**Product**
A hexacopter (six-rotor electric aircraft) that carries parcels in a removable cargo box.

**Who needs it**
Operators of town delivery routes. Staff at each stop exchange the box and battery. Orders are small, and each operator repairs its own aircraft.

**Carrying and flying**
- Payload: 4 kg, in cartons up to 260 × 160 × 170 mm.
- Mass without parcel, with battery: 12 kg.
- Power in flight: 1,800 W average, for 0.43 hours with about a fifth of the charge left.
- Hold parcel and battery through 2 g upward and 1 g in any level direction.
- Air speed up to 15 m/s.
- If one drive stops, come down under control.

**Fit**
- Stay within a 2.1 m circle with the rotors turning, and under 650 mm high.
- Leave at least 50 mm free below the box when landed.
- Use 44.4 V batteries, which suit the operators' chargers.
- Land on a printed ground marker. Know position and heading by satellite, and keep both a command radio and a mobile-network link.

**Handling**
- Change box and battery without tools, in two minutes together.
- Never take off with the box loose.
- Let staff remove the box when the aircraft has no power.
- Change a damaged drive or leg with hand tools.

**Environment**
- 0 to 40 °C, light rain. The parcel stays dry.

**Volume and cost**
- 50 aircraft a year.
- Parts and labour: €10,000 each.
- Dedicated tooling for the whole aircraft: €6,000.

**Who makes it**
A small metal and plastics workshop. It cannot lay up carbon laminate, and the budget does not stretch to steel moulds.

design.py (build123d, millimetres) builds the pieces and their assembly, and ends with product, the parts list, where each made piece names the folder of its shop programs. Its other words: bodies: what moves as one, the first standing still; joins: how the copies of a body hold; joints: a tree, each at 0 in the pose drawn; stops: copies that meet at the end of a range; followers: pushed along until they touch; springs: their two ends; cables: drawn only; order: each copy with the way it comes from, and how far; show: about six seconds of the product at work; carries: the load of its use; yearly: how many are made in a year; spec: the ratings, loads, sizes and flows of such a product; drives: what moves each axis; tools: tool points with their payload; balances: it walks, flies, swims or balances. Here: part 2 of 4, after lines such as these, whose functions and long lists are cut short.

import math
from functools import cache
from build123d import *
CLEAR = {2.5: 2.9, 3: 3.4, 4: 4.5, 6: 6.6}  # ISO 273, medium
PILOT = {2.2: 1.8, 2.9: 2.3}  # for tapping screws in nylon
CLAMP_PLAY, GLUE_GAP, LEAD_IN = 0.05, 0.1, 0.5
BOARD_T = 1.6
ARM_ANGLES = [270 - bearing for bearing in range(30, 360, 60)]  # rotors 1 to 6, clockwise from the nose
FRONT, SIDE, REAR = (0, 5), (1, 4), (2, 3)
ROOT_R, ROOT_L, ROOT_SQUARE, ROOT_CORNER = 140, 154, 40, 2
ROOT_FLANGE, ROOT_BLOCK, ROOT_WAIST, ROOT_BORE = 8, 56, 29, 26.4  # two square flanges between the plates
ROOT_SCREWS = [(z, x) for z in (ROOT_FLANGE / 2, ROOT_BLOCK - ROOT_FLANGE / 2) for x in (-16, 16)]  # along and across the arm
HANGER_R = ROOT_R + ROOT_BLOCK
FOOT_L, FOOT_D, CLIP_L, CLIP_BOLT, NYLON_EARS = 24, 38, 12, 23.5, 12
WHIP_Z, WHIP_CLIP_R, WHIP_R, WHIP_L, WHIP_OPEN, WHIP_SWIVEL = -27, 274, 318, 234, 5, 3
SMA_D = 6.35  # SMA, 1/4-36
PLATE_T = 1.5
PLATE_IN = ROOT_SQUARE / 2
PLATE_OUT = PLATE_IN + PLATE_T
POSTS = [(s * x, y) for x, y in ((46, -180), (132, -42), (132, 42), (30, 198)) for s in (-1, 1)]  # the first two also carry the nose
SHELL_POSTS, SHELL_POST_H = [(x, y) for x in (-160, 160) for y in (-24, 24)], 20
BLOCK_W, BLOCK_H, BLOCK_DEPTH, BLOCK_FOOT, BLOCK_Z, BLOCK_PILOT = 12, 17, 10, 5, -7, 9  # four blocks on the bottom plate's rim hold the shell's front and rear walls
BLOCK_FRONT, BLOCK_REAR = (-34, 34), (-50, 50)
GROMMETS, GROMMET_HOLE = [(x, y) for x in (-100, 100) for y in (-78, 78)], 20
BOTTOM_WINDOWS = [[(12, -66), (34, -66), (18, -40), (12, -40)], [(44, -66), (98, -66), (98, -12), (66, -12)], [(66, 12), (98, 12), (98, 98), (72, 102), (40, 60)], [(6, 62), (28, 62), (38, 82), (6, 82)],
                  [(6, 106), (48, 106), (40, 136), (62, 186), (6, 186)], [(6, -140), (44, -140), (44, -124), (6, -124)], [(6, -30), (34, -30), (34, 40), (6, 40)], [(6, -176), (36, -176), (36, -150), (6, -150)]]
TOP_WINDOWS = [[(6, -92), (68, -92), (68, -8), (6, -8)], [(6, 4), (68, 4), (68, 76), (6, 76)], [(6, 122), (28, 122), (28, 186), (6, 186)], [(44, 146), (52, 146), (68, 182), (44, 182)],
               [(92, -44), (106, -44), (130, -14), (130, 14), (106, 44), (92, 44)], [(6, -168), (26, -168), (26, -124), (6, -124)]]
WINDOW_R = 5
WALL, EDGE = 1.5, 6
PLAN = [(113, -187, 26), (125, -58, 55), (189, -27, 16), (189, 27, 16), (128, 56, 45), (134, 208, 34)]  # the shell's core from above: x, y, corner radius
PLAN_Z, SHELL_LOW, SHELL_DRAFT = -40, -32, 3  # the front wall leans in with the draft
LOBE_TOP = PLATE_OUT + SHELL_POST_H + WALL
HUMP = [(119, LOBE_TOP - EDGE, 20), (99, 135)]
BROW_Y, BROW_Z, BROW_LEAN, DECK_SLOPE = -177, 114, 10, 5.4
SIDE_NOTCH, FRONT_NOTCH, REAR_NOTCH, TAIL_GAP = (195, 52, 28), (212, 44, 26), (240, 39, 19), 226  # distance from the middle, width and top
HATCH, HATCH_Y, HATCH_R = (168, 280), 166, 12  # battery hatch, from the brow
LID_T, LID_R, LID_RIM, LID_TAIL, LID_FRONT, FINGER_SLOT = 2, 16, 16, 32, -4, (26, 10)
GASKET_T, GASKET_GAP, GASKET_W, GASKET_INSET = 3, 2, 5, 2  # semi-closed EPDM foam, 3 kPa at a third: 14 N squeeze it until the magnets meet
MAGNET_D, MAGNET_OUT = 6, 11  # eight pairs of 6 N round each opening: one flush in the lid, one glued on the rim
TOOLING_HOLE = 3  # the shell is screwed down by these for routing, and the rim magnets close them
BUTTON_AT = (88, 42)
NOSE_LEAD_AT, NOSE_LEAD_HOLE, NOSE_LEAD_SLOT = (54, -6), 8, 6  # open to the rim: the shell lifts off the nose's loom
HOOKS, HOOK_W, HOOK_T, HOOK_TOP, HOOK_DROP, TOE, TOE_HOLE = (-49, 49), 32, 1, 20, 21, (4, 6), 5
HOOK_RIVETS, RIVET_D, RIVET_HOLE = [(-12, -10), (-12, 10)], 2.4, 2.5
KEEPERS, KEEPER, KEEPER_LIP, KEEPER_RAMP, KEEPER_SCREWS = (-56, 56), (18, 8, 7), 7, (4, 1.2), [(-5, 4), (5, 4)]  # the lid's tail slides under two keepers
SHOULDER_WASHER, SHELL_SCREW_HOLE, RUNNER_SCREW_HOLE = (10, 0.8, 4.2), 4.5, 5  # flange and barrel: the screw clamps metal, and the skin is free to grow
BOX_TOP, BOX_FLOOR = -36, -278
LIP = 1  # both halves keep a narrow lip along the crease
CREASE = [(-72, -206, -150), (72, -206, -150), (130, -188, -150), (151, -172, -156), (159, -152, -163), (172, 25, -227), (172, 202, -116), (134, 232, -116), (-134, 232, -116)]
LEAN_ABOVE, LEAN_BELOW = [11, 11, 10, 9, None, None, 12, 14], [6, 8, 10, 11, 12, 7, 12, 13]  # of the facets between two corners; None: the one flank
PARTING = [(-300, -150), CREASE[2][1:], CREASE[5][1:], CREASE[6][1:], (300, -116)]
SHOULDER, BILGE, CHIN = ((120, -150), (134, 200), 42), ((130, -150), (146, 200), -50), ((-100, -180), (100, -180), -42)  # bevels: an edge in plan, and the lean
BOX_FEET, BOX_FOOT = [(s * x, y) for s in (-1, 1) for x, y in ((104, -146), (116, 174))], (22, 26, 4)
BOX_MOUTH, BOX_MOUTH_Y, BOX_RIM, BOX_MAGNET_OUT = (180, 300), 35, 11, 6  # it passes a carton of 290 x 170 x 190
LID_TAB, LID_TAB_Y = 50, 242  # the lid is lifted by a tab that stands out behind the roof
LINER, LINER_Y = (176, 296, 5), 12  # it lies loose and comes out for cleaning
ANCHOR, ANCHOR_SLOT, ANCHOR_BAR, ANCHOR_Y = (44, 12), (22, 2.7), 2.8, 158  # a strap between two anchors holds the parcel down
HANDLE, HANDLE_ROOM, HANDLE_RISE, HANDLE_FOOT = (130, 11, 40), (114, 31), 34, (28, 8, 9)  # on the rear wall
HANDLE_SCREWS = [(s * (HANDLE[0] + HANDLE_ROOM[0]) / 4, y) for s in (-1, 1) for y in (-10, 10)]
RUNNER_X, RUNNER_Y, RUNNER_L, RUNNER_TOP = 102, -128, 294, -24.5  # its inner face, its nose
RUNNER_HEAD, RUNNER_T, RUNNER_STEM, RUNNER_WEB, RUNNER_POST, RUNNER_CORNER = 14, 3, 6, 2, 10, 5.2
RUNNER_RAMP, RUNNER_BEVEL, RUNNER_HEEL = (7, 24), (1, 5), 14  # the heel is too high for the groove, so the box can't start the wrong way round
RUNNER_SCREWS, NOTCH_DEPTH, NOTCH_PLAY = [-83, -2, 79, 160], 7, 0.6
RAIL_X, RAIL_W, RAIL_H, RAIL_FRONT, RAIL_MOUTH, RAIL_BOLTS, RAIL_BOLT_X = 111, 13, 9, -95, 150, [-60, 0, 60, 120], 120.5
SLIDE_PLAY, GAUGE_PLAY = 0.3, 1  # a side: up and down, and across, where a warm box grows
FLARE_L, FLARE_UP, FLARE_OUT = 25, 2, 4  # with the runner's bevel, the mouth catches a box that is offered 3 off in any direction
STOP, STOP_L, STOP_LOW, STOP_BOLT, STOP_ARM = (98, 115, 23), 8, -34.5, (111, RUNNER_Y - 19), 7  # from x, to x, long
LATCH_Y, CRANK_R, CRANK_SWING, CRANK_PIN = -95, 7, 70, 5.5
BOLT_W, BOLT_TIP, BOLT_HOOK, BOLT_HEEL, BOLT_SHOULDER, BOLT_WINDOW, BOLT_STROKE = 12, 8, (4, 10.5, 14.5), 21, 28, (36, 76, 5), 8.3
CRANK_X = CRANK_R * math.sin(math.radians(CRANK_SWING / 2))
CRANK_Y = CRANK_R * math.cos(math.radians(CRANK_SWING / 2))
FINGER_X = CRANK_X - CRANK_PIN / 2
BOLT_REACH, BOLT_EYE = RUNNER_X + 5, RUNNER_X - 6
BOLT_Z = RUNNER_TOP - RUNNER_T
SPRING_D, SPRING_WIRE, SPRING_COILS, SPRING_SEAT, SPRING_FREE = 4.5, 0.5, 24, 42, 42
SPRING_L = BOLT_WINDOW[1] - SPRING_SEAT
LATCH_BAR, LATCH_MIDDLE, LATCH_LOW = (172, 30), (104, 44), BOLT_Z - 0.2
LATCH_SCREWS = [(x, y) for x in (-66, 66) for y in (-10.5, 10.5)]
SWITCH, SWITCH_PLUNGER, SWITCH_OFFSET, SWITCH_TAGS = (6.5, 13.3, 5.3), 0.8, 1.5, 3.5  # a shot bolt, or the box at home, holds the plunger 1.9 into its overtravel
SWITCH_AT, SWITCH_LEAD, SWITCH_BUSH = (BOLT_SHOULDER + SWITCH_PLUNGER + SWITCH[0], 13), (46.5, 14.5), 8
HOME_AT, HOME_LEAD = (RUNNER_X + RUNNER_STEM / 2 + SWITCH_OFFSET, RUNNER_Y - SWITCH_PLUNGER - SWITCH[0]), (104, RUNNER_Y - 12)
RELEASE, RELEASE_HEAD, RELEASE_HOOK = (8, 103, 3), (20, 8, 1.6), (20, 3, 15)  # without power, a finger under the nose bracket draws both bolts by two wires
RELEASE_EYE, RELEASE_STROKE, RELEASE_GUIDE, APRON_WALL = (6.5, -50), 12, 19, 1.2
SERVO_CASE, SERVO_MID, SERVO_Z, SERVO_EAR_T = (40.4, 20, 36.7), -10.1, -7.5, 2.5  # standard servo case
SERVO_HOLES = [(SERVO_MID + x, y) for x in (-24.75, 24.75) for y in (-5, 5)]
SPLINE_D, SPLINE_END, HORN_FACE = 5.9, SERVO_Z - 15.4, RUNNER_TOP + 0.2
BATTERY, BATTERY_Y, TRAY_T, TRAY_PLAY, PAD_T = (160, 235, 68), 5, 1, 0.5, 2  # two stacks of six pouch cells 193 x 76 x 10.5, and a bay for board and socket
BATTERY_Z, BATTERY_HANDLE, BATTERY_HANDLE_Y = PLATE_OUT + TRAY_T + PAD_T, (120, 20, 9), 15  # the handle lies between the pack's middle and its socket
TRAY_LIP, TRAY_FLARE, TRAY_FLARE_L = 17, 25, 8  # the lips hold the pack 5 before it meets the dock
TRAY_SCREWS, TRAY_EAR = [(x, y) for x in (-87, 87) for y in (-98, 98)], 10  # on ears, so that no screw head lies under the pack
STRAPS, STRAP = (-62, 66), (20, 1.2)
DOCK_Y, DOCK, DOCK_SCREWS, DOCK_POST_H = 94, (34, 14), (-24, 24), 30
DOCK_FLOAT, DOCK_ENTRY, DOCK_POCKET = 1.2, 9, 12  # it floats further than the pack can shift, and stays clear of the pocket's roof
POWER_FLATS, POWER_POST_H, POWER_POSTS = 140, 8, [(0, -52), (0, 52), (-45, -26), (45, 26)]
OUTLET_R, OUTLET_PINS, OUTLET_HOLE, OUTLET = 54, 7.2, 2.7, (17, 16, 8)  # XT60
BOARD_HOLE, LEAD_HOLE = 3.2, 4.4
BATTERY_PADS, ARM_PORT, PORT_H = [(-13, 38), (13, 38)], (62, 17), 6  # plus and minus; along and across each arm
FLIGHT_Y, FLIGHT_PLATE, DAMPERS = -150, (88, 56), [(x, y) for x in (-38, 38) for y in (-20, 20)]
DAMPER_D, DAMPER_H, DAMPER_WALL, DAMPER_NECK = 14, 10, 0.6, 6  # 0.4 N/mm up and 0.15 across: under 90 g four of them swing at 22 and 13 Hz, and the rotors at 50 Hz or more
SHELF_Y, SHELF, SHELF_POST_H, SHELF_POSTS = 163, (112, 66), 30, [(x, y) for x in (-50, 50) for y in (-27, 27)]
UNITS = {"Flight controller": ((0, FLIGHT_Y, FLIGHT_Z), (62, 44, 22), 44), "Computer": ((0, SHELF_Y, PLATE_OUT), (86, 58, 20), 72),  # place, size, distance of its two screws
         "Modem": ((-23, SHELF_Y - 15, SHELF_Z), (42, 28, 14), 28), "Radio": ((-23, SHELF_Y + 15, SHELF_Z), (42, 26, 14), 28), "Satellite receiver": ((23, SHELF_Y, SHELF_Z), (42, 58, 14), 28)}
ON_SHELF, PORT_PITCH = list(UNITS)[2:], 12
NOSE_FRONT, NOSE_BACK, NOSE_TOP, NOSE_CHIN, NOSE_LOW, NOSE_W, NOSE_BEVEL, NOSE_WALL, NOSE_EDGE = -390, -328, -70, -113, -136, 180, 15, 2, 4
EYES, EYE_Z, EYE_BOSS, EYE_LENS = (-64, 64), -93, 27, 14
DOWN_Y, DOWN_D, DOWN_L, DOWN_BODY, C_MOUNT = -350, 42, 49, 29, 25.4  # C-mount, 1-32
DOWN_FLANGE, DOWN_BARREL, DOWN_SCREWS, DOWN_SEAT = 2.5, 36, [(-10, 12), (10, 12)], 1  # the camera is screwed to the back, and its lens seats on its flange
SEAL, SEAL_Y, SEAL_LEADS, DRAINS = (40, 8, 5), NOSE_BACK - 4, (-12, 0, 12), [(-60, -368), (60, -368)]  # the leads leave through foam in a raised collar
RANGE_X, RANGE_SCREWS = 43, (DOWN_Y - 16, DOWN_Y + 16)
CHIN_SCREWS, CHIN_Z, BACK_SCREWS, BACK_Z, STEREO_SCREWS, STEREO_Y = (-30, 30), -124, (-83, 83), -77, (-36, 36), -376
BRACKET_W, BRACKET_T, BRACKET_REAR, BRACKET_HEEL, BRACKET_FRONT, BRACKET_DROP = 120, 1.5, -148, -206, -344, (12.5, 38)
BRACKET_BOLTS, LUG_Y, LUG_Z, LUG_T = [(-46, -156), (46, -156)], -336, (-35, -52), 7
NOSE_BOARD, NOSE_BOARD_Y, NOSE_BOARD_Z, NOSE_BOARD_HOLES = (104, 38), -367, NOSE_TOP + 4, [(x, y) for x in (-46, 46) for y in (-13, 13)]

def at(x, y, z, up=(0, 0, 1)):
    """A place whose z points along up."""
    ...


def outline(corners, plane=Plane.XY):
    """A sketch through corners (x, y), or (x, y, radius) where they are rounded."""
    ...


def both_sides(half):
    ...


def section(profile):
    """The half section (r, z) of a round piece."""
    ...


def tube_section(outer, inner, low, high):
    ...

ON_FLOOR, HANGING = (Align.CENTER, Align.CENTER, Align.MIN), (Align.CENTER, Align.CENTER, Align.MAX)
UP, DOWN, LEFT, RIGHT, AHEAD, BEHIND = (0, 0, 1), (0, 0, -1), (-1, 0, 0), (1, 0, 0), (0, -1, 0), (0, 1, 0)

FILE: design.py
@cache
def make_jack_nut():
    with BuildPart() as nut:
        with BuildSketch():
            RegularPolygon(8 / 2, 6, major_radius=False)
            Circle(SMA_D / 2, mode=Mode.SUBTRACT)
        extrude(amount=2)
    return nut.part


WHIP_START = WHIP_CLIP_R + CLIP_L / 2 + 2.5


@cache
def make_whip():
    """It screws on along z and hangs toward -y from its knuckle."""
    knuckle = WHIP_R - WHIP_START
    with BuildPart() as rod:
        revolve(section([(0, -5), (5.8, -5, 2), (5.8, 25), (4.8, 148), (3.2, 160), (1.9, WHIP_L, 1.5), (0, WHIP_L)]), Axis.Z)
    with BuildPart() as whip:
        revolve(section([(0, 5.5), (SMA_D / 2, 5.5), (SMA_D / 2, 0), (4.8, 0), (4.8, 11), (4.2, 12), (4.2, knuckle), (0, knuckle)]), Axis.Z)
        with Locations(Location((0, 0, knuckle), (90 - WHIP_OPEN, 0, 0))):
            add(rod.part)
    return whip.part


# Centre plates
def arm_points(points):
    """Points (along, across) of one arm, on all six."""
    return [tuple((Rot(0, 0, angle) * Pos(r, t)).position)[:2] for angle in ARM_ANGLES for r, t in points]


def plate(cut_outs, holes):
    """holes: {diameter: places}. The rim follows the shell, with a tongue along each arm."""
    with BuildSketch() as sketch:
        add(outline(both_sides(PLAN)))
        with Locations(*[Rot(0, 0, angle) for angle in ARM_ANGLES]):
            RectangleRounded(HANGER_R, ROOT_SQUARE + 1, 1.5, align=(Align.MIN, Align.CENTER))
        with Locations(*[Rot(0, 0, angle) * Pos(ROOT_R + ROOT_BLOCK / 2, 0) for angle in ARM_ANGLES]):
            RectangleRounded(ROOT_BLOCK - 2 * ROOT_FLANGE - 4, 18, WINDOW_R, mode=Mode.SUBTRACT)
        for corners in cut_outs:
            for side in (-1, 1):
                add(outline([(side * x, y, WINDOW_R - 2) for x, y in corners]), mode=Mode.SUBTRACT)
        for diameter, places in [(CLEAR[4], arm_points([(ROOT_R + z, x) for z, x in ROOT_SCREWS])), (CLEAR[3], POSTS), *holes.items()]:
            with Locations(*places):
                Circle(diameter / 2, mode=Mode.SUBTRACT)
    return sketch.sketch


RAIL_HOLES = [(s * RAIL_BOLT_X, y) for s in (-1, 1) for y in RAIL_BOLTS]
STOP_HOLES = [(s * STOP_BOLT[0], STOP_BOLT[1]) for s in (-1, 1)]
LATCH_HOLES = [(x, LATCH_Y + y) for x, y in LATCH_SCREWS]
DAMPER_HOLES = [(x, FLIGHT_Y + y) for x, y in DAMPERS]
SHELF_HOLES = [(x, SHELF_Y + y) for x, y in SHELF_POSTS]
DOCK_HOLES = [(x, DOCK_Y) for x in DOCK_SCREWS]
BLOCKS = [Pos(x, PLAN[0][1]) for x in BLOCK_FRONT] + [Pos(x, PLAN[-1][1]) * Rot(0, 0, 180) for x in BLOCK_REAR]
BLOCK_HOLES = [tuple((block * Pos(0, BLOCK_FOOT)).position)[:2] for block in BLOCKS]
BUSH_HOLES = [(s * SWITCH_LEAD[0], LATCH_Y + s * SWITCH_LEAD[1]) for s in (1, -1)] + [HOME_LEAD]
DOCK_WINDOW = tuple(size + 2 * DOCK_FLOAT + 1 for size in DOCK)


def unit_holes(*names):
    return [(x + s * apart / 2, y) for (x, y, _), _, apart in map(UNITS.get, names) for s in (-1, 1)]


@cache
def make_bottom_plate():
    with BuildPart() as bottom:
        with BuildSketch():
            add(plate(BOTTOM_WINDOWS, {CLEAR[3]: [*POWER_POSTS, *RAIL_HOLES, *STOP_HOLES, *LATCH_HOLES, *BRACKET_BOLTS, *BLOCK_HOLES, *DOCK_HOLES], SWITCH_BUSH: BUSH_HOLES}))
            with Locations((SERVO_MID, LATCH_Y)):
                RectangleRounded(61, 24, 2, mode=Mode.SUBTRACT)
        extrude(amount=PLATE_T)
    return bottom.part


@cache
def make_top_plate():
    with BuildPart() as top:
        with BuildSketch():
            add(plate(TOP_WINDOWS, {CLEAR[3]: [*SHELL_POSTS, *TRAY_SCREWS, *SHELF_HOLES, *unit_holes("Computer")], DAMPER_NECK: DAMPER_HOLES, GROMMET_HOLE: GROMMETS}))
            with Locations((0, DOCK_Y)):
                RectangleRounded(*DOCK_WINDOW, 2, mode=Mode.SUBTRACT)
            with Locations(*[(s * (BATTERY[0] + STRAP[1]) / 2, y) for s in (-1, 1) for y in STRAPS]):
                SlotOverall(STRAP[0] + 5, 3, rotation=90, mode=Mode.SUBTRACT)
        extrude(amount=PLATE_T)
    return top.part


# Shell
def leaning(a, b, lean):
    """The facet through the edge a to b that faces to the right of it, leant inward at the top by lean."""
    run = (Vector(b) - Vector(a)).normalized()
    out = run.cross(Vector(0, 0, 1)).normalized()
    return Plane(a, x_dir=run, z_dir=out * math.cos(math.radians(lean)) + out.cross(run) * math.sin(math.radians(lean)))


def grown(core, by):
    return offset(core, by, kind=Kind.ARC, mode=Mode.PRIVATE)


BROW, DECK = [leaning((0, BROW_Y, BROW_Z), (1, BROW_Y, BROW_Z), lean) for lean in (BROW_LEAN, 90 + DECK_SLOPE)]
FRONT_WALL = leaning((0, PLAN[0][1], PLAN_Z), (1, PLAN[0][1], PLAN_Z), SHELL_DRAFT).offset(EDGE)
REAR_WALL = leaning((0, PLAN[-1][1], PLAN_Z), (-1, PLAN[-1][1], PLAN_Z), SHELL_DRAFT).offset(EDGE)
BUTTON = REAR_WALL.location * Pos(BUTTON_AT[0], BUTTON_AT[1] - PLAN_Z)
NOSE_LEAD = FRONT_WALL.location * Pos(NOSE_LEAD_AT[0], NOSE_LEAD_AT[1] - PLAN_Z)
NOSE_SLOT = Pos(NOSE_LEAD.position) * Rot(-DECK_SLOPE, 0, 0)
BLOCK_FACE = leaning((0, 0, PLAN_Z), (1, 0, PLAN_Z), SHELL_DRAFT).offset(EDGE - WALL)
WALL_SCREW = BLOCK_FACE.location * Pos(0, BLOCK_Z - PLAN_Z, WALL)
BROW_FOLD = math.radians(90 - BROW_LEAN + DECK_SLOPE)
DECK_MOUTH, ROOF_MOUTH = DECK.location * Pos(0, HATCH_Y, EDGE), Pos(0, BOX_MOUTH_Y, BOX_TOP)
HOOK_Z, HOOK_LEG = EDGE + GASKET_GAP + LID_T + HOOK_T, HOOK_DROP - 2.5 * HOOK_T


def brow_y(z):
    """The brow's outer face at that height over the deck's core."""
    return (z * math.cos(BROW_FOLD) - EDGE) / math.sin(BROW_FOLD)


def magnet_points(mouth, out=MAGNET_OUT):
    x, y = mouth[0] / 2 + out, mouth[1] / 2 + out
    return [(0, -y), (0, y), *[(s * x, n * (mouth[1] / 2 - HATCH_R)) for s in (-1, 1) for n in (-1, 0, 1)]]


HATCH_MAGNETS, BOX_MAGNETS = magnet_points(HATCH), magnet_points(BOX_MOUTH, BOX_MAGNET_OUT)
KEEPER_PLACES = [DECK_MOUTH * Pos(x, HATCH[1] / 2 + LID_TAIL + LEAD_IN) for x in KEEPERS]
HOOK_Y, TOE_Z = brow_y(HOOK_Z - HOOK_LEG) + HOOK_T, HOOK_Z - HOOK_DROP + HOOK_T / 2  # the leg's end bears on the brow
HOOK_PLACES = [DECK.location * Plane((x, HOOK_Y, HOOK_Z), x_dir=AHEAD, z_dir=DOWN).location for x in HOOKS]
NOTCHES = [(ARM_ANGLES[k], *size) for arms, size in ((FRONT, FRONT_NOTCH), (SIDE, SIDE_NOTCH), (REAR, REAR_NOTCH)) for k in arms] + [
    (270, EDGE - PLAN[0][1], BRACKET_W + 2, -PLATE_OUT + 1), (90, PLAN[-1][1] + EDGE, TAIL_GAP, -PLATE_OUT)]


def notch_place(way, distance, top):
    """The middle of a notch's top edge, x outward. The notches are routed square to the deck."""
    return Pos((Rot(0, 0, way) * Pos(distance, 0, top)).position) * Rot(-DECK_SLOPE, 0, 0) * Rot(0, 0, way)


@cache
def shell_core():
    with BuildPart() as core:
        extrude(outline(both_sides(PLAN), Plane.XY.offset(PLAN_Z)), BROW_Z - PLAN_Z + 15, taper=SHELL_DRAFT)
        extrude(outline(both_sides([(220, PLAN_Z - 10), (220, LOBE_TOP - EDGE), *HUMP]), Plane.XZ), 300, both=True, mode=Mode.INTERSECT)
        for facet in (DECK, BROW):
            split(bisect_by=facet, keep=Keep.BOTTOM)
    return core.part


@cache
def make_shell():
    outside, inside = grown(shell_core(), EDGE), grown(shell_core(), EDGE - WALL)
    with BuildPart() as shell:
        add(outside)
        add(inside, mode=Mode.SUBTRACT)
        split(bisect_by=Plane.XY.offset(SHELL_LOW))
        for way, distance, wide, top in NOTCHES:
            with Locations(notch_place(way, distance, top)):
                Box(100, wide, 90, align=HANGING, mode=Mode.SUBTRACT)
        with Locations(NOSE_SLOT):
            Box(NOSE_LEAD_SLOT, 20, 40, align=HANGING, mode=Mode.SUBTRACT)
        with BuildSketch(DECK):
            with Locations((0, HATCH_Y)):
                RectangleRounded(*HATCH, HATCH_R)
        extrude(amount=2 * EDGE, mode=Mode.SUBTRACT)
        for place, hole in SHELL_HOLES:
            with Locations(place * Pos(0, 0, 1)):
                Hole(hole / 2, 6)
    return shell.part


SHELL_HOLES = [*[(Pos(x, y, LOBE_TOP), SHELL_SCREW_HOLE) for x, y in SHELL_POSTS], *[(block * WALL_SCREW, CLEAR[3]) for block in BLOCKS],
               *[(DECK.location * at(x, brow_y(TOE_Z), TOE_Z, AHEAD), TOE_HOLE) for x in HOOKS], *[(keeper * Pos(x, y), 2.5) for keeper in KEEPER_PLACES for x, y in KEEPER_SCREWS],
               *[(DECK_MOUTH * Pos(x, y), TOOLING_HOLE) for x, y in HATCH_MAGNETS], (BUTTON, 12.2), (NOSE_LEAD, NOSE_LEAD_HOLE)]


@cache
def make_shell_block():
    """About the plate's rim, its face leaning with the shell's wall."""
    with BuildPart() as block:
        with Locations((0, BLOCK_DEPTH, -PLATE_IN)):
            Box(BLOCK_W, BLOCK_DEPTH + EDGE, BLOCK_H, align=(Align.CENTER, Align.MAX, Align.MIN))
        split(bisect_by=BLOCK_FACE, keep=Keep.BOTTOM)
        fillet(block.edges().filter_by(Axis.Z), 2)
        with Locations(WALL_SCREW * Pos(0, 0, -WALL), at(0, BLOCK_FOOT, -PLATE_IN, DOWN)):
            Hole(PILOT[2.9] / 2, BLOCK_PILOT)
    return block.part


@cache
def make_battery_lid():
    """About the middle of the hatch, with a finger slot behind the gasket to slide it by."""
    front, rear = LID_FRONT - HATCH_Y, HATCH[1] / 2 + LID_TAIL
    with BuildPart() as piece:
        with BuildSketch():
            with Locations((0, (front + rear) / 2)):
                RectangleRounded(HATCH[0] + 2 * LID_RIM, rear - front, LID_R)
            with Locations(*HATCH_MAGNETS):
                Circle((MAGNET_D + GLUE_GAP) / 2, mode=Mode.SUBTRACT)
            with Locations((0, rear - FINGER_SLOT[1])):
                SlotOverall(*FINGER_SLOT, mode=Mode.SUBTRACT)
        extrude(amount=LID_T)
        with Locations(*[(x + across, HOOK_Y - along - HATCH_Y) for x in HOOKS for along, across in HOOK_RIVETS]):
            Hole(RIVET_HOLE / 2)
    return piece.part


@cache
def make_lid_hook():
    """Drawn on its back. Its leg lies over the brow and its toe reaches into it, so the airstream can't lift the lid."""
    t, r = HOOK_T, HOOK_T - 1e-3
    with BuildPart() as hook:
        side = [(-HOOK_TOP, 0), (2 * t, 0, t + r), (2 * t, HOOK_DROP, t + r), (-TOE[1], HOOK_DROP), (-TOE[1], HOOK_DROP - t), (t, HOOK_DROP - t, r), (t, t, r), (-HOOK_TOP, t)]
        extrude(outline(side, Plane.XZ), HOOK_W / 2, both=True)
        with Locations(*[(0, s * (TOE[0] + HOOK_W) / 2, HOOK_LEG) for s in (-1, 1)]):
            Box(HOOK_TOP, HOOK_W, HOOK_DROP, align=ON_FLOOR, mode=Mode.SUBTRACT)
        with Locations(*[(x, y, t) for x, y in HOOK_RIVETS]):
            Hole(RIVET_HOLE / 2, 2 * t)
    return hook.part


@cache
def make_lid_keeper():
    """From the lid's rear edge. The ramp under its lip presses the lid onto the gasket as it slides home."""
    (wide, long, high), (run, rise), under = KEEPER, KEEPER_RAMP, GASKET_GAP + LID_T + SLIDE_PLAY
    with BuildPart() as keeper:
        side = [(0, 0), (long, 0), (long, high, 2), (-KEEPER_LIP, high, 0.6), (-KEEPER_LIP, under + rise), (run - KEEPER_LIP, under), (0, under)]
        extrude(outline(side, Plane.YZ), wide / 2, both=True)
        with Locations(*[at(x, y, 0, DOWN) for x, y in KEEPER_SCREWS]):
            Hole(PILOT[2.2] / 2, high - 1)
    return keeper.part


def gasket(mouth, inset, magnets):
    with BuildPart() as piece:
        with BuildSketch():
            for out, mode in ((inset + GASKET_W, Mode.ADD), (inset, Mode.SUBTRACT)):
                RectangleRounded(mouth[0] + 2 * out, mouth[1] + 2 * out, HATCH_R + out, mode=mode)
            with Locations(*magnets):
                Circle(MAGNET_D / 2 + SLIDE_PLAY, mode=Mode.SUBTRACT)
        extrude(amount=GASKET_T)
    return piece.part


@cache
def make_hatch_gasket():
    return gasket(HATCH, GASKET_INSET, HATCH_MAGNETS)


@cache
def make_arming_button():
    with BuildPart() as button:
        revolve(section([(0, 1.8), (4.5, 1.8), (4.5, 1.5), (6.2, 1.5), (7, 0.7), (7, 0), (6, 0), (6, -12), (5, -12), (5, -18), (0, -18)]), Axis.Z)
        with Locations((-2.5, 0, -18), (2.5, 0, -18)):
            Box(0.5, 2.2, 5, align=HANGING)
    return button.part


@cache
def make_button_nut():
    with BuildPart() as nut:
        with BuildSketch():
            RegularPolygon(14 / 2, 6, major_radius=False)
            Circle(12 / 2, mode=Mode.SUBTRACT)
        extrude(amount=3)
    return nut.part


# Cargo box: a hood and a tub, cemented along the crease
def carved(facets, low, high):
    with BuildPart() as core:
        with Locations((0, 0, low)):
            Box(500, 600, high - low, align=ON_FLOOR)
        for facet in facets:
            for side in (1, -1)[:1 + (abs(facet.z_dir.X) > 1e-6)]:
                split(bisect_by=Plane((side * facet.origin.X, *tuple(facet.origin)[1:]), z_dir=(side * facet.z_dir.X, *tuple(facet.z_dir)[1:])), keep=Keep.BOTTOM)
    return core.part


def bevel(a, b, lean, z):
    return leaning((*a, z), (*b, z), lean)


@cache
def hood_body(by):
    a, b, c = map(Vector, CREASE[4:7])
    facets = [leaning(p, q, lean) for p, q, lean in zip(CREASE, CREASE[1:], LEAN_ABOVE) if lean] + [Plane(a, z_dir=(b - a).cross(c - b)), bevel(*SHOULDER, BOX_TOP - EDGE)]
    return grown(carved(facets, b.Z - 18, BOX_TOP - EDGE), by)


@cache
def tub_body(by):
    floor = BOX_FLOOR + EDGE
    facets = [leaning(p, q, -lean) for p, q, lean in zip(CREASE, CREASE[1:], LEAN_BELOW)] + [bevel(*BILGE, floor), bevel(*CHIN, floor)]
    with BuildPart() as pads:
        with BuildSketch(Plane.XY.offset(floor - BOX_FOOT[2])):
            with Locations(*BOX_FEET):
                Rectangle(*BOX_FOOT[:2])
        extrude(amount=BOX_FOOT[2] + 2, taper=-50)
    lumps = [grown(core, by) for core in (carved(facets, floor, PARTING[-1][1] + 16), *pads.solids())]
    with BuildPart() as body:
        add(lumps)
    return body.part


def beyond_crease(z, more=0):
    """All that lies between the parting and the height z, and so much more."""
    with BuildPart() as side:
        with BuildSketch(Plane.YZ):
            Polygon(*PARTING, (PARTING[-1][0], z), (PARTING[0][0], z), align=None)
            if more:
                offset(amount=more)
        extrude(amount=250, both=True)
    return side.part


def lip_plan():
    with BuildSketch(Plane.XY.offset(BOX_FLOOR)) as sketch:
        Polygon(*both_sides([corner[:2] for corner in CREASE[1:-1]]), align=None)
        offset(amount=EDGE + LIP)
    return sketch.sketch


def box_half(body, z):
    """The half that opens toward the height z. What is left of its forming flange is the face for the cement."""
    outside, inside, flange, other_half = body(EDGE), body(EDGE - WALL), beyond_crease(z, WALL), beyond_crease(z)
    with BuildPart() as half:
        extrude(lip_plan(), -BOX_FLOOR)
        add(flange, mode=Mode.INTERSECT)
        add(outside)
        add(other_half, mode=Mode.SUBTRACT)
        add(inside, mode=Mode.SUBTRACT)
    return half.part


RUNNER_HOLES = [(s * (RUNNER_X + RUNNER_STEM / 2), y) for s in (-1, 1) for y in RUNNER_SCREWS]
HANDLE_AT = leaning(*CREASE[-2:], LEAN_ABOVE[-1]).offset(EDGE).location * Pos(CREASE[-2][0], HANDLE_RISE)
HOOD_HOLES = [(Pos(x, y, BOX_TOP), RUNNER_SCREW_HOLE) for x, y in RUNNER_HOLES] + [(HANDLE_AT * Pos(x, y), CLEAR[3]) for x, y in HANDLE_SCREWS]


@cache
def make_box_hood():
    with BuildPart() as hood:
        add(box_half(hood_body, BOX_FLOOR))
        with BuildSketch(Plane.XY.offset(BOX_TOP)):
            with Locations((0, BOX_MOUTH_Y)):
                RectangleRounded(*BOX_MOUTH, HATCH_R)
        extrude(amount=-2 * WALL, mode=Mode.SUBTRACT)
        for place, hole in HOOD_HOLES:
            with Locations(place):
                Hole(hole / 2, 2 * WALL)
    return hood.part


@cache
def make_box_tub():
    return box_half(tub_body, 0)


@cache
def make_box_lid():
    """About the middle of the mouth."""
    x, y = (size / 2 + BOX_RIM for size in BOX_MOUTH)
    with BuildPart() as piece:
        with BuildSketch():
            add(outline(both_sides([(x, -y, LID_R), (x, y, LID_R), (LID_TAB / 2, y, LID_R), (LID_TAB / 2, LID_TAB_Y - BOX_MOUTH_Y, LID_R)])))
            with Locations(*BOX_MAGNETS):
                Circle((MAGNET_D + GLUE_GAP) / 2, mode=Mode.SUBTRACT)
        extrude(amount=LID_T)
    return piece.part


@cache
def make_box_gasket():
    return gasket(BOX_MOUTH, 0, BOX_MAGNETS)


@cache
def make_box_liner():
    with BuildPart() as liner:
        with BuildSketch():
            RectangleRounded(*LINER[:2], 20)
        extrude(amount=LINER[2])
    return liner.part


@cache
def make_box_handle():
    (long, wide, high), (room, clear), (foot_l, foot_w, foot_h) = HANDLE, HANDLE_ROOM, HANDLE_FOOT
    with BuildPart() as handle:
        extrude(outline([*both_sides([(long / 2, 0), (long / 2, high, 16)]), *reversed(both_sides([(room / 2, 0), (room / 2, clear, 8)]))], Plane.XZ), wide / 2, both=True)
        fillet([e for e in handle.edges() if abs(e.center().Y) > 1 and e.center().Z > 1], 3)
        with BuildSketch():
            with GridLocations((long + room) / 2, 1, 2, 1):
                SlotOverall(foot_l, foot_w + 1, rotation=90)
        extrude(amount=foot_h)
        with Locations(*[at(x, y, 0, DOWN) for x, y in HANDLE_SCREWS]):
            Hole(PILOT[2.9] / 2, foot_h - 1)
    return handle.part


ANCHOR_UNDER = LINER[2] + STRAP[1]


@cache
def make_strap_anchor():
    """The strap goes round its bar, level with the liner's top."""
    long, wide = ANCHOR
    with BuildPart() as anchor:
        extrude(outline(both_sides([(long / 2, 0), (long / 2, 2), (ANCHOR_SLOT[0] / 2 + 3, ANCHOR_UNDER + ANCHOR_BAR, 2)]), Plane.XZ), wide / 2, both=True)
        with Locations((0, 0, ANCHOR_UNDER)):
            Box(ANCHOR_SLOT[0], wide, ANCHOR_SLOT[1], align=HANGING, mode=Mode.SUBTRACT)
    return anchor.part


@cache
def make_parcel_strap():
    with BuildPart() as strap:
        with BuildSketch(Plane.YZ):
            with Locations((0, ANCHOR_UNDER + ANCHOR_BAR / 2)):
                RectangleRounded(2 * ANCHOR_Y + ANCHOR[1] + 2 * STRAP[1], ANCHOR_BAR + 2 * STRAP[1], STRAP[1])
                Rectangle(2 * ANCHOR_Y + ANCHOR[1], ANCHOR_BAR, mode=Mode.SUBTRACT)
        extrude(amount=STRAP[0] / 2, both=True)
    return strap.part


# Rails and latch
RUNNER_H, RUNNER_END, NOTCH_GAP = RUNNER_TOP - BOX_TOP, RUNNER_Y + RUNNER_L, BOLT_TIP + 2 * NOTCH_PLAY
UNDER_HEAD, NOTCH_FLOOR = RUNNER_H - RUNNER_T, RUNNER_H - RUNNER_T - 0.5


@cache
def make_runner():
    """The right one, from its inner face. The ramp at its nose pushes the latch bolt aside, and its stem meets the stop."""
    (ramp_w, ramp_l), (drop, run), heel = RUNNER_RAMP, RUNNER_BEVEL, RUNNER_END - RUNNER_HEEL
    with BuildPart() as runner:
        extrude(outline([(0, RUNNER_Y), (RUNNER_STEM, RUNNER_Y), (RUNNER_STEM, heel, RUNNER_CORNER), (RUNNER_HEAD, heel), (RUNNER_HEAD, RUNNER_END), (0, RUNNER_END)]), RUNNER_H)
        head = [(RUNNER_Y, UNDER_HEAD + drop), (RUNNER_Y + run, UNDER_HEAD), (RUNNER_END, UNDER_HEAD), (RUNNER_END, RUNNER_H), (RUNNER_Y, RUNNER_H)]
        extrude(outline(head, Plane.YZ), RUNNER_HEAD, dir=RIGHT)
        extrude(outline([(RUNNER_Y, RUNNER_H - drop), (RUNNER_Y + run, RUNNER_H), (RUNNER_Y, RUNNER_H)], Plane.YZ), RUNNER_HEAD, dir=RIGHT, mode=Mode.SUBTRACT)
        with BuildSketch(Plane.XY.offset(NOTCH_FLOOR)):
            Polygon((0, RUNNER_Y), (ramp_w, RUNNER_Y), (0, RUNNER_Y + ramp_l), align=None)
            with Locations((0, LATCH_Y)):
                RectangleRounded(2 * NOTCH_DEPTH, NOTCH_GAP, 1.6)
        extrude(amount=RUNNER_H, mode=Mode.SUBTRACT)
        with BuildSketch():  # between the screws only a web is left
            for start, end in zip(RUNNER_SCREWS, RUNNER_SCREWS[1:]):
                with Locations((RUNNER_STEM - RUNNER_WEB, (start + end) / 2)):
                    RectangleRounded(3 * RUNNER_CORNER, end - start - RUNNER_POST, RUNNER_CORNER, align=(Align.MAX, Align.CENTER))
        extrude(amount=UNDER_HEAD, mode=Mode.SUBTRACT)
        with Locations(*[(RUNNER_STEM / 2, y) for y in RUNNER_SCREWS]):
            Hole(3 / 2)
    return runner.part


@cache
def make_left_runner():
    with BuildPart() as runner:
        add(mirror(make_runner(), Plane.YZ, mode=Mode.PRIVATE))
    return runner.part


GROOVE_DEPTH, GROOVE_H = RUNNER_X + RUNNER_HEAD + GAUGE_PLAY - RAIL_X, RUNNER_T + 2 * SLIDE_PLAY

@cache
def make_rail():
    """About the middle of its groove, from the grooved face: turned over, it is the other side's rail."""
    with BuildPart() as rail:
        with Locations((0, RAIL_FRONT, 0)):
            Box(RAIL_W, RAIL_MOUTH - RAIL_FRONT, RAIL_H, align=(Align.MIN, Align.MIN, Align.CENTER))
            Box(2 * GROOVE_DEPTH, RAIL_MOUTH - RAIL_FRONT, GROOVE_H, align=(Align.CENTER, Align.MIN, Align.CENTER), mode=Mode.SUBTRACT)
        for y, share in ((RAIL_MOUTH - FLARE_L, 0), (RAIL_MOUTH, 1)):
            with BuildSketch(Plane.XZ.offset(-y)):
                Rectangle(2 * (GROOVE_DEPTH + share * FLARE_OUT), GROOVE_H + 2 * share * FLARE_UP)
        loft(ruled=True, mode=Mode.SUBTRACT)
        with Locations(*[(RAIL_BOLT_X - RAIL_X, y) for y in RAIL_BOLTS]):
            Hole(CLEAR[3] / 2)
    return rail.part


@cache
def make_latch_bolt():
    """From the crank's axis. The crank pin draws it by its finger; the hook leaves room for the box to push it back."""
    low, inner, back = BOLT_HOOK
    start, end, wide = BOLT_WINDOW
    neck = BOLT_REACH - 12
    with BuildPart() as bolt:
        with BuildSketch():
            add(outline([(FINGER_X - 4, low, 1), (FINGER_X, low, 0.5), (FINGER_X, inner, 1), (BOLT_HEEL, inner, 1.5), (BOLT_HEEL, -BOLT_W / 2, 1), (neck - 4, -BOLT_W / 2), (neck, -BOLT_TIP / 2), (BOLT_REACH, -BOLT_TIP / 2, 2),
                         (BOLT_REACH, BOLT_TIP / 2, 2), (neck, BOLT_TIP / 2), (neck - 4, BOLT_W / 2), (BOLT_SHOULDER, BOLT_W / 2, 0.5), (BOLT_SHOULDER, back, 1), (FINGER_X - 4, back, 1)]))
            with Locations(((start + end) / 2, 0)):
                RectangleRounded(end - start, wide, 0.3, mode=Mode.SUBTRACT)
            with Locations((BOLT_EYE, 0)):
                Circle(RUNNER_T / 2, mode=Mode.SUBTRACT)
        extrude(amount=RUNNER_T)
    return bolt.part


def latch_plan(z):
    with BuildSketch(Plane.XY.offset(z)) as sketch:
        RectangleRounded(*LATCH_BAR, 4)
        RectangleRounded(*LATCH_MIDDLE, 4)
        with Locations(*LATCH_SCREWS):
            Circle(CLEAR[3] / 2, mode=Mode.SUBTRACT)
    return sketch.sketch


RELEASE_Z = LATCH_LOW + APRON_WALL + 0.2
RELEASE_STOP = RELEASE_EYE[1] - RELEASE_HEAD[1] / 2 - RELEASE_STROKE


def release_apron():
    """A shallow tray in front of the latch: it guides the release slide under the nose bracket, and keeps the slack wires off the box."""
    guide, bar = RELEASE[0] / 2 + SLIDE_PLAY + APRON_WALL, LATCH_BAR[1] / 2
    plan = outline(both_sides([(LATCH_BAR[0] / 2 - 4, 5 - bar), (RELEASE_HEAD[0] / 2 + 4, RELEASE_STOP - APRON_WALL), (guide, RELEASE_STOP - APRON_WALL), (guide, RELEASE_STOP - RELEASE_GUIDE)]), Plane.XY.offset(LATCH_LOW))
    with BuildPart() as apron:
        extrude(plan, RELEASE_Z + RELEASE[2] - LATCH_LOW, dir=UP)
        with BuildSketch(Plane.XY.offset(LATCH_LOW + APRON_WALL)):
            add(Pos(0, 0, -LATCH_LOW) * plan)
            offset(amount=-APRON_WALL, kind=Kind.INTERSECTION)
            with Locations((0, RELEASE_STOP)):
                Rectangle(2 * (guide - APRON_WALL), RELEASE_GUIDE, align=(Align.CENTER, Align.MAX))
        extrude(amount=2 * RELEASE[2], mode=Mode.SUBTRACT)
        extrude(latch_plan(LATCH_LOW), 2 * RELEASE[2], mode=Mode.SUBTRACT)
        with Locations(*LATCH_SCREWS):
            Hole(CLEAR[3] / 2, -2 * LATCH_LOW)
    return apron.part


def box_stop():
    """The right end stop, on an arm that reaches round a root screw: stops and bolts are placed by one piece."""
    (inner, outer, long), face, arm_x = STOP, RUNNER_Y - LATCH_Y, RUNNER_X - STOP_ARM
    with BuildPart() as stop:
        with BuildSketch(Plane.XY.offset(-PLATE_OUT)):
            with BuildLine(mode=Mode.PRIVATE) as arm:
                FilletPolyline((LATCH_BAR[0] / 2 - 4, -11.5), (arm_x, -14), (arm_x, face - STOP_ARM), (inner + STOP_ARM, face - STOP_ARM), radius=4)
            SlotArc(arm.wire(), STOP_ARM)
        extrude(amount=LATCH_LOW + PLATE_OUT)
        with Locations((inner, face, -PLATE_OUT)):
            Box(outer - inner, long, STOP_L, align=(Align.MIN, Align.MAX, Align.MAX))
            Box(outer - inner, long - 7.5, -PLATE_OUT - STOP_LOW, align=(Align.MIN, Align.MAX, Align.MAX))
        with Locations((STOP_BOLT[0], STOP_BOLT[1] - LATCH_Y, -PLATE_OUT)):
            Hole(CLEAR[3] / 2, STOP_L)
    return stop.part


@cache
def make_latch_housing():
    channel, heel, bar = BOLT_W / 2 + SLIDE_PLAY, FINGER_X - 4 - BOLT_STROKE, LATCH_BAR[0] / 2
    with BuildPart() as housing:
        extrude(latch_plan(LATCH_LOW), -PLATE_OUT - LATCH_LOW)
        add([release_apron(), box_stop(), mirror(box_stop(), Plane.YZ, mode=Mode.PRIVATE)])
        for side in (-1, 1):  # the ways of the release wires
            extrude(outline([(side * (bar - x), y) for x, y in ((-1, 1), (21, -16), (15, -16), (-1, -7))], Plane.XY.offset(RUNNER_TOP - 0.2)), RUNNER_T + 0.2, dir=UP, mode=Mode.SUBTRACT)
        with BuildSketch(Plane.XY.offset(LATCH_LOW)):
            Rectangle(LATCH_BAR[0], 2 * channel)
            with PolarLocations(0, 2):
                with Locations((heel, 0)):
                    Rectangle(BOLT_SHOULDER + SLIDE_PLAY - heel, BOLT_HOOK[2] + SLIDE_PLAY, align=(Align.MIN, Align.MIN))
        extrude(amount=RUNNER_TOP + 0.2 - LATCH_LOW, mode=Mode.SUBTRACT)
        with PolarLocations(0, 2):
            with Locations((BOLT_WINDOW[0], 0, LATCH_LOW)):  # seats the spring and stops the bolt
                Box(SPRING_SEAT - BOLT_WINDOW[0], BOLT_WINDOW[2] - 2 * SLIDE_PLAY, -PLATE_OUT - LATCH_LOW, align=(Align.MIN, Align.CENTER, Align.MIN))
            with Locations(at(SPRING_SEAT, 0, BOLT_Z + RUNNER_T / 2, (1, 0, 0))):
                Cylinder(SPRING_D / 2 + 0.2, SPRING_L + 1, align=ON_FLOOR, mode=Mode.SUBTRACT)
        with Locations(*[(SERVO_MID + s * 24.9, 0, -PLATE_OUT) for s in (-1, 1)]):
            Box(8.6, SERVO_CASE[1], SERVO_Z - SERVO_EAR_T + PLATE_OUT, align=ON_FLOOR)
        with Locations(*[(x, y, SERVO_Z - SERVO_EAR_T) for x, y in SERVO_HOLES]):
            Hole(PILOT[2.9] / 2, 9)
        with Locations((0, 0, LATCH_LOW)):
            Cylinder(10.5, 7, align=ON_FLOOR, mode=Mode.SUBTRACT)
        with PolarLocations(0, 2), Locations((BOLT_SHOULDER, SWITCH_AT[1], LATCH_LOW)):  # the lock switches' pockets
            Box(SWITCH_AT[0] - BOLT_SHOULDER, SWITCH[1] + SLIDE_PLAY, -PLATE_OUT - LATCH_LOW, align=(Align.MIN, Align.CENTER, Align.MIN), mode=Mode.SUBTRACT)
            Box(SWITCH_LEAD[0] + 2.5 - BOLT_SHOULDER, 11.6, -PLATE_OUT - LATCH_LOW - 1.2, align=(Align.MIN, Align.CENTER, Align.MIN), mode=Mode.SUBTRACT)
        with Locations((HOME_AT[0], RUNNER_Y - LATCH_Y, STOP_LOW)):  # the home switch's pocket
            Box(SWITCH[1] + SLIDE_PLAY, RUNNER_Y - HOME_AT[1], SWITCH[2], align=(Align.CENTER, Align.MAX, Align.MIN), mode=Mode.SUBTRACT)
            Box(11.6, RUNNER_Y - HOME_LEAD[1] + 2.5, SWITCH[2], align=(Align.CENTER, Align.MAX, Align.MIN), mode=Mode.SUBTRACT)
        with Locations(*[(x, y - LATCH_Y, -PLATE_OUT) for x, y in BUSH_HOLES]):  # bushes guard the switches' leads in the plate
            Cylinder(SWITCH_BUSH / 2 - SLIDE_PLAY, 2 * PLATE_T, align=ON_FLOOR)
            Hole(2.2, STOP_L)
    return housing.part


@cache
def make_release_slide():
    """From the crank's axis. The wires are looped through the eyes of its head, and the bolts' springs draw it back."""
    tail = -LATCH_MIDDLE[1] / 2
    with BuildPart() as slide:
        with Locations((0, tail, 0)):
            Box(*RELEASE, align=(Align.CENTER, Align.MAX, Align.MIN))
        with BuildSketch():
            with Locations((0, RELEASE_EYE[1])):
                RectangleRounded(*RELEASE_HEAD[:2], 2)
                with GridLocations(2 * RELEASE_EYE[0], 1, 2, 1):
                    Circle(1.25, mode=Mode.SUBTRACT)
        extrude(amount=RELEASE_HEAD[2])
        with BuildSketch(Plane.XZ.offset(RELEASE[1] - tail)):
            with Locations((0, RELEASE[2])):
                RectangleRounded(RELEASE_HOOK[0], RELEASE_HOOK[2], 4, align=(Align.CENTER, Align.MAX))
        extrude(amount=-RELEASE_HOOK[1])
    return slide.part


@cache
def make_latch_cover():
    with BuildPart() as cover:
        with BuildSketch():
            add(latch_plan(0))
            with PolarLocations(SPRING_SEAT + SPRING_L / 2, 2):
                SlotCenterToCenter(SPRING_L, 3.2, mode=Mode.SUBTRACT)
        extrude(amount=PLATE_T)
    return cover.part


@cache
def make_latch_spring():
    with BuildPart() as spring:
        revolve(tube_section(SPRING_D, SPRING_D - 2 * SPRING_WIRE, 0, SPRING_L), Axis.Z)
    return spring.part


@cache
def make_servo_case():
    """Its output points down; the ears' backs lie on z = 0."""
    with BuildPart() as case:
        with BuildSketch(Plane.XY.offset(-10)):
            with Locations((SERVO_MID, 0)):
                RectangleRounded(*SERVO_CASE[:2], 1)
        extrude(amount=SERVO_CASE[2])
        with BuildSketch():
            with Locations((SERVO_MID, 0)):
                RectangleRounded(54.5, SERVO_CASE[1], 1.6)
            with Locations(*SERVO_HOLES):
                Circle(4.4 / 2, mode=Mode.SUBTRACT)
        extrude(amount=-SERVO_EAR_T)
        with BuildSketch(Plane.XY.offset(-10)):
            Circle(13 / 2)
            with Locations((-8, 0)):
                Circle(10 / 2)
        extrude(amount=-1.6)
        with Locations((0, 0, -11.6)):
            Hole(SPLINE_D / 2 + 0.05, 2)
    return case.part


@cache
def make_servo_output():
    with BuildPart() as output:
        revolve(section([(0, 4.8), (1.5, 4.8), (1.5, 0), (SPLINE_D / 2, 0), (SPLINE_D / 2, 5.8), (0, 5.8)]), Axis.Z)
        with PolarLocations(SPLINE_D / 2, 25):
            Box(0.6, 0.3, 3.4, align=ON_FLOOR, mode=Mode.SUBTRACT)
    return output.part


CRANK_PINS = [(CRANK_X, CRANK_Y), (-CRANK_X, -CRANK_Y)]


@cache
def make_servo_horn():
    seat = SPLINE_END - HORN_FACE
    with BuildPart() as horn:
        revolve(section([(1.6, 0), (10, 0), (10, 2.5), (4.5, 2.5), (4.5, 4.7), (SPLINE_D / 2, 4.7), (SPLINE_D / 2, seat), (1.6, seat)]), Axis.Z)
        with Locations((0, 0, seat)):
            with PolarLocations(SPLINE_D / 2, 25):
                Box(0.5, 0.26, 3.2, align=ON_FLOOR)
        with Locations(*CRANK_PINS):
            Hole(3 / 2)
    return horn.part


@cache
def make_lock_switch():
    """From its back, with its plunger pressed."""
    with BuildPart() as switch:
        Box(*SWITCH, align=(Align.MAX, Align.CENTER, Align.MIN))
        with Locations(at(-SWITCH[0], -SWITCH_OFFSET, 2, LEFT)):
            Cylinder(0.9, SWITCH_PLUNGER, align=ON_FLOOR)
        with Locations(*[(SWITCH_TAGS / 2, y, SWITCH[2] / 2) for y in (-4, 0, 4)]):
            Box(SWITCH_TAGS, 0.5, 1.2)
    return switch.part


# Battery and avionics
@cache
def make_battery():
    long, wide, rise = BATTERY_HANDLE
    with BuildPart() as battery:
        with BuildSketch():
            RectangleRounded(*BATTERY[:2], 8)
        extrude(amount=BATTERY[2])
        fillet(battery.edges().group_by(Axis.Z)[-1], 4)
        with BuildSketch(Plane.XZ.offset(-BATTERY_HANDLE_Y)):  # a webbing handle
            with BuildLine(mode=Mode.PRIVATE) as webbing:
                FilletPolyline(*both_sides([(long / 2, BATTERY[2] - 1), (long / 2 - 2 * rise, BATTERY[2] + rise - 1)]), radius=20)
            SlotArc(webbing.wire(), 2)
        extrude(amount=wide / 2, both=True)
        with Locations((0, DOCK_Y - BATTERY_Y, 0)):
            Box(DOCK[0] + 0.4, DOCK[1] + 0.4, DOCK_POCKET, align=ON_FLOOR, mode=Mode.SUBTRACT)
    return battery.part


DOCK_Z, DOCK_FLANGE = DOCK_POST_H - PLATE_IN + SHOULDER_WASHER[1], 2 * WALL - 0.2


@cache
def make_battery_dock():
    """A blind-mating receptacle. Each ear floats between two shoulder washers, and the chamfer draws it into the pack's pocket."""
    with BuildPart() as dock:
        with BuildSketch(Plane.XY.offset(-5)):
            RectangleRounded(*DOCK, 2.5)
        extrude(amount=5 + BATTERY_Z + DOCK_ENTRY - DOCK_Z)
        chamfer(dock.edges().group_by(Axis.Z)[-1], 2)
        with BuildSketch():
            RectangleRounded(2 * DOCK_SCREWS[1] + DOCK[1], DOCK[1], 3)
            with Locations(*[(x, 0) for x in DOCK_SCREWS]):
                Circle(SHOULDER_WASHER[2] / 2 + DOCK_FLOAT, mode=Mode.SUBTRACT)
        extrude(amount=DOCK_FLANGE)
    return dock.part


def battery_floor(wide, long):
    """Tray and pad, with their windows and the dock's opening."""
    with BuildSketch() as sketch:
        with Locations((0, BATTERY_Y)):
            RectangleRounded(wide, long, 8)
        with Locations(*[(x, y) for x in (-38, 38) for y in (-48, 38)]):
            RectangleRounded(64, 80, WINDOW_R, mode=Mode.SUBTRACT)
        with Locations((-57, 98), (57, 98)):
            RectangleRounded(26, 26, WINDOW_R, mode=Mode.SUBTRACT)
        with Locations((0, DOCK_Y)):
            RectangleRounded(*DOCK_WINDOW, 2, mode=Mode.SUBTRACT)
    return sketch.sketch


TRAY_BEND, TRAY_TAB, TRAY_END = 1.5, 60, 90
TRAY_FLOOR = tuple(size + 2 * (TRAY_PLAY - TRAY_BEND) for size in BATTERY[:2])
TRAY_LIPS = [(Pos(0, BATTERY_Y) * Rot(0, 0, 90 * k) * Pos(TRAY_FLOOR[k % 2] / 2, 0), (TRAY_TAB, TRAY_END)[k % 2]) for k in range(4)]  # where each bend starts, and its length


def flange_section(thick, radius, high):
    """A bend up from z = 0 that starts at x = 0, and its flange."""
    return outline([(0, 0), (radius + thick, 0, radius + thick - 1e-3), (radius + thick, high), (radius, high), (radius, thick, radius - 1e-3), (0, thick)], Plane.XZ)


def flare_section():
    """The top of a tray's lip, bent outward to guide the pack in."""
    with BuildSketch(Plane.XZ) as sketch:
        with BuildLine():
            bend = JernArc((TRAY_BEND + TRAY_T, TRAY_LIP), (0, 1), TRAY_BEND, -TRAY_FLARE)
            PolarLine(bend @ 1, TRAY_FLARE_L, 90 - TRAY_FLARE)
            offset(amount=TRAY_T, side=Side.LEFT)
        make_face()
    return sketch.sketch


def tray_floor():
    with BuildSketch() as sketch:
        add(battery_floor(*TRAY_FLOOR))
        with Locations(*[(x - math.copysign(TRAY_EAR / 2, x), y) for x, y in TRAY_SCREWS]):
            SlotCenterToCenter(TRAY_EAR, TRAY_EAR)
        with Locations(*TRAY_SCREWS):
            Circle(CLEAR[3] / 2, mode=Mode.SUBTRACT)
    return sketch.sketch


@cache
def make_battery_tray():
    with BuildPart() as tray:
        extrude(tray_floor(), TRAY_T)
        for place, long in TRAY_LIPS:
            for side in (flange_section(TRAY_T, TRAY_BEND, TRAY_LIP), flare_section()):
                extrude(place * side, long / 2, both=True)
    return tray.part


@cache
def make_battery_pad():
    with BuildPart() as pad:
        extrude(battery_floor(BATTERY[0] - 4, BATTERY[1] - 4), PAD_T)
    return pad.part


@cache
def make_strap():
    high = BATTERY_Z + BATTERY[2] - PLATE_IN
    with BuildPart() as strap:
        for grow, mode in ((STRAP[1], Mode.ADD), (0, Mode.SUBTRACT)):
            loop = both_sides([(BATTERY[0] / 2 + grow, -grow, 0.5 + grow), (BATTERY[0] / 2 + grow, high + grow, 4 + grow)])
            extrude(outline(loop, Plane.XZ), STRAP[0] / 2, both=True, mode=mode)
    return strap.part


@cache
def make_power_board():
    with BuildPart() as board:
        with BuildSketch():
            RegularPolygon(POWER_FLATS / 2, 6, major_radius=False, rotation=30)
            with Locations(*POWER_POSTS):
                Circle(BOARD_HOLE / 2, mode=Mode.SUBTRACT)
            with Locations(*BATTERY_PADS):
                Circle(LEAD_HOLE / 2, mode=Mode.SUBTRACT)
            with PolarLocations(OUTLET_R, len(ARM_ANGLES)), GridLocations(0, OUTLET_PINS, 1, 2):
                Circle(OUTLET_HOLE / 2, mode=Mode.SUBTRACT)
        extrude(amount=BOARD_T)
    return board.part


@cache
def make_outlet():
    """An XT60 socket lying on the board, its mouth toward +x."""
    long, wide, high = OUTLET
    with BuildPart() as outlet:
        extrude(outline([(-wide / 2, 0), (wide / 2, 0), (wide / 2, high - 2.5), (wide / 2 - 2.5, high), (-wide / 2, high)], Plane.YZ.offset(-2)), long, dir=(1, 0, 0))
        extrude(plug_nose(long - 2), 7, dir=(-1, 0, 0), mode=Mode.SUBTRACT)
    return outlet.part


def plug_nose(x, grip=0):
    wide, high = OUTLET[1] - 2 + grip, OUTLET[2] - 1
    return outline([(-wide / 2, 1), (wide / 2, 1), (wide / 2, high - 2), (wide / 2 - 2, high), (-wide / 2, high)], Plane.YZ.offset(x))


@cache
def make_arm_plug():
    with BuildPart() as plug:
        extrude(plug_nose(0, 0.04), 7, dir=(-1, 0, 0))
        with Locations((0, 0, 0.2)):
            Box(10, OUTLET[1], OUTLET[2] - 0.2, align=(Align.MIN, Align.CENTER, Align.MIN))
    return plug.part


@cache
def make_damper():
    """A hollow ball whose two necks are buttoned into the plates."""
    neck, low, high = DAMPER_NECK / 2, 1, DAMPER_H - 1
    with BuildPart() as damper:
        with BuildSketch(Plane.XZ):
            with BuildLine():
                for inset in (0, DAMPER_WALL):
                    ThreePointArc((neck + 1 - inset, low), (DAMPER_D / 2 - inset, DAMPER_H / 2), (neck + 1 - inset, high))
                end = [(neck + 1, low), (neck + 2, low / 2), (neck + 2, 0), (neck, 0), (neck, -PLATE_T), (neck + 1.5, -PLATE_T), (neck, -PLATE_T - 1.5), (1.5, -PLATE_T - 1.5), (1.5, low), (neck + 1 - DAMPER_WALL, low)]
                Polyline(*end)
                Polyline(*[(r, DAMPER_H - z) for r, z in end])
            make_face()
        revolve(axis=Axis.Z)
    return damper.part


@cache
def make_flight_plate():
    with BuildPart() as piece:
        with BuildSketch():
            RectangleRounded(*FLIGHT_PLATE, 6)
            RectangleRounded(28, 36, WINDOW_R, mode=Mode.SUBTRACT)
            with Locations(*DAMPERS):
                Circle(DAMPER_NECK / 2, mode=Mode.SUBTRACT)
            with Locations(*[(x, y - FLIGHT_Y) for x, y in unit_holes("Flight controller")]):
                Circle(CLEAR[3] / 2, mode=Mode.SUBTRACT)
        extrude(amount=PLATE_T)
    return piece.part


@cache
def make_shelf():
    with BuildPart() as shelf:
        with BuildSketch():
            RectangleRounded(*SHELF, 6)
            with Locations((-23, 0)):
                RectangleRounded(18, 50, WINDOW_R, mode=Mode.SUBTRACT)
            with Locations((21, -16), (21, 16)):
                RectangleRounded(42, 20, WINDOW_R, mode=Mode.SUBTRACT)
            with Locations(*SHELF_POSTS, *[(x, y - SHELF_Y) for x, y in unit_holes(*ON_SHELF)]):
                Circle(CLEAR[3] / 2, mode=Mode.SUBTRACT)
        extrude(amount=PLATE_T)
    return shelf.part


@cache
def make_unit(name):
    """A cased electronic unit: cooling ribs on top, sockets in both ends, two M3 holes below."""
    _, (long, wide, high), apart = UNITS[name]
    with BuildPart() as unit:
        with BuildSketch():
            RectangleRounded(long, wide, 3)
        extrude(amount=high)
        with Locations((0, 0, high)):
            with GridLocations(5, 1, int(long / 5) - 2, 1):
                Box(2.5, wide - 8, 3, mode=Mode.SUBTRACT)
        with Locations((0, 0, high / 2 - 1)):
            with GridLocations(long, PORT_PITCH, 2, wide // PORT_PITCH):
                Box(3, 9, 4, mode=Mode.SUBTRACT)
        with GridLocations(apart, 1, 2, 1):
            Hole(3 / 2, 6)
    return unit.part


# Nose
def nose_body(inset):
    side = [(NOSE_BACK + 9, NOSE_TOP - inset), (NOSE_FRONT + inset, NOSE_TOP - inset), (NOSE_FRONT + inset, NOSE_CHIN + 0.3 * inset), (NOSE_FRONT + NOSE_BEVEL + 0.55 * inset, NOSE_LOW + inset), (NOSE_BACK + 9, NOSE_LOW + inset)]
    half = NOSE_W / 2 - inset
    with BuildPart() as body:
        extrude(outline(side, Plane.YZ), half, both=True)
        extrude(outline(both_sides([(half, NOSE_TOP), (half, NOSE_CHIN + 0.3 * inset), (NOSE_W / 2 - NOSE_BEVEL - 0.55 * inset, NOSE_LOW + inset)]), Plane.XZ), -NOSE_FRONT, dir=(0, -1, 0), mode=Mode.INTERSECT)
        fillet([e for e in body.edges() if e.center().Y < NOSE_BACK + 8], NOSE_EDGE - inset)
        split(bisect_by=Plane.XZ.offset(-NOSE_BACK))
    return body.part


CHIN_SEAT, DOWN_Z, SEAL_Z = NOSE_FRONT + 14, NOSE_LOW + DOWN_FLANGE, NOSE_TOP - NOSE_WALL
DOWN_HOLES = [at(x, NOSE_BACK + NOSE_WALL - DOWN_SEAT, DOWN_Z + z, BEHIND) for x, z in DOWN_SCREWS]
AT_BACK = (Align.CENTER, Align.MAX, Align.MIN)


@cache
def make_nose_housing():
    with BuildPart() as nose:
        add(nose_body(0))
        with Locations(*[at(x, NOSE_FRONT, EYE_Z, AHEAD) for x in EYES]):
            Cone(EYE_BOSS / 2, EYE_BOSS / 2 - 2, 4, align=ON_FLOOR)
        add(nose_body(NOSE_WALL), mode=Mode.SUBTRACT)
        with Locations(*[at(x, NOSE_FRONT, EYE_Z, AHEAD) for x in EYES]):
            Hole(EYE_LENS / 2 + 0.2, 6)
        for side in (-1, 1):  # lugs to the bracket
            extrude(outline([(BRACKET_FRONT, NOSE_TOP - 1), (NOSE_BACK, NOSE_TOP - 1), (NOSE_BACK, LUG_Z[0] + 8, 5), (BRACKET_FRONT, LUG_Z[0] + 8, 5)], Plane.YZ.offset(side * BRACKET_W / 2)), LUG_T, dir=(side, 0, 0))
        with Locations(*[at(0, LUG_Y, z, (1, 0, 0)) for z in LUG_Z]):
            Hole(CLEAR[3] / 2)
        bosses = [(at(x, STEREO_Y, EYE_Z, BEHIND), STEREO_Y - NOSE_FRONT - 1) for x in STEREO_SCREWS] + [(at(x, NOSE_BACK, BACK_Z, BEHIND), 14) for x in BACK_SCREWS]
        bosses += [(at(x, NOSE_BOARD_Y + y, NOSE_BOARD_Z), 10) for x, y in NOSE_BOARD_HOLES] + [(at(RANGE_X, y, NOSE_LOW, DOWN), 9) for y in RANGE_SCREWS]
        for place, deep in bosses:
            with Locations(place):
                Cylinder(5.5 if deep == 14 else 3.5, deep, align=HANGING)
                Cylinder(PILOT[2.9] / 2, min(deep, 11), align=HANGING, mode=Mode.SUBTRACT)
        with Locations(*[at(x, CHIN_SEAT, CHIN_Z, AHEAD) for x in CHIN_SCREWS]):
            with Locations((0, 0, -3)):
                Cylinder(4.8, 6.4, align=ON_FLOOR)
            with Locations((0, 0, 12)):
                CounterBoreHole(1.6, 3.1, 12, 16)
        with Locations((0, DOWN_Y, NOSE_LOW)):
            Hole(DOWN_BARREL / 2 + 0.5, 3)
        with Locations((RANGE_X, DOWN_Y, NOSE_LOW)):
            Hole(3, 3)
        with Locations(*[(x, y, NOSE_LOW) for x, y in DRAINS]):
            Hole(1, 3)
        with Locations((0, NOSE_BACK, SEAL_Z - 1.5)):  # the collar is open to the back, so the leads are laid in with their plugs on
            Box(SEAL[0] + 2 * NOSE_WALL, SEAL[1] + NOSE_WALL, SEAL[2] + 1.5, align=AT_BACK)
            Box(SEAL[0] - 4, SEAL[1] - 2, SEAL[2], align=AT_BACK, mode=Mode.SUBTRACT)
        with Locations((0, NOSE_BACK, SEAL_Z)):
            Box(*SEAL, align=AT_BACK, mode=Mode.SUBTRACT)
    return nose.part
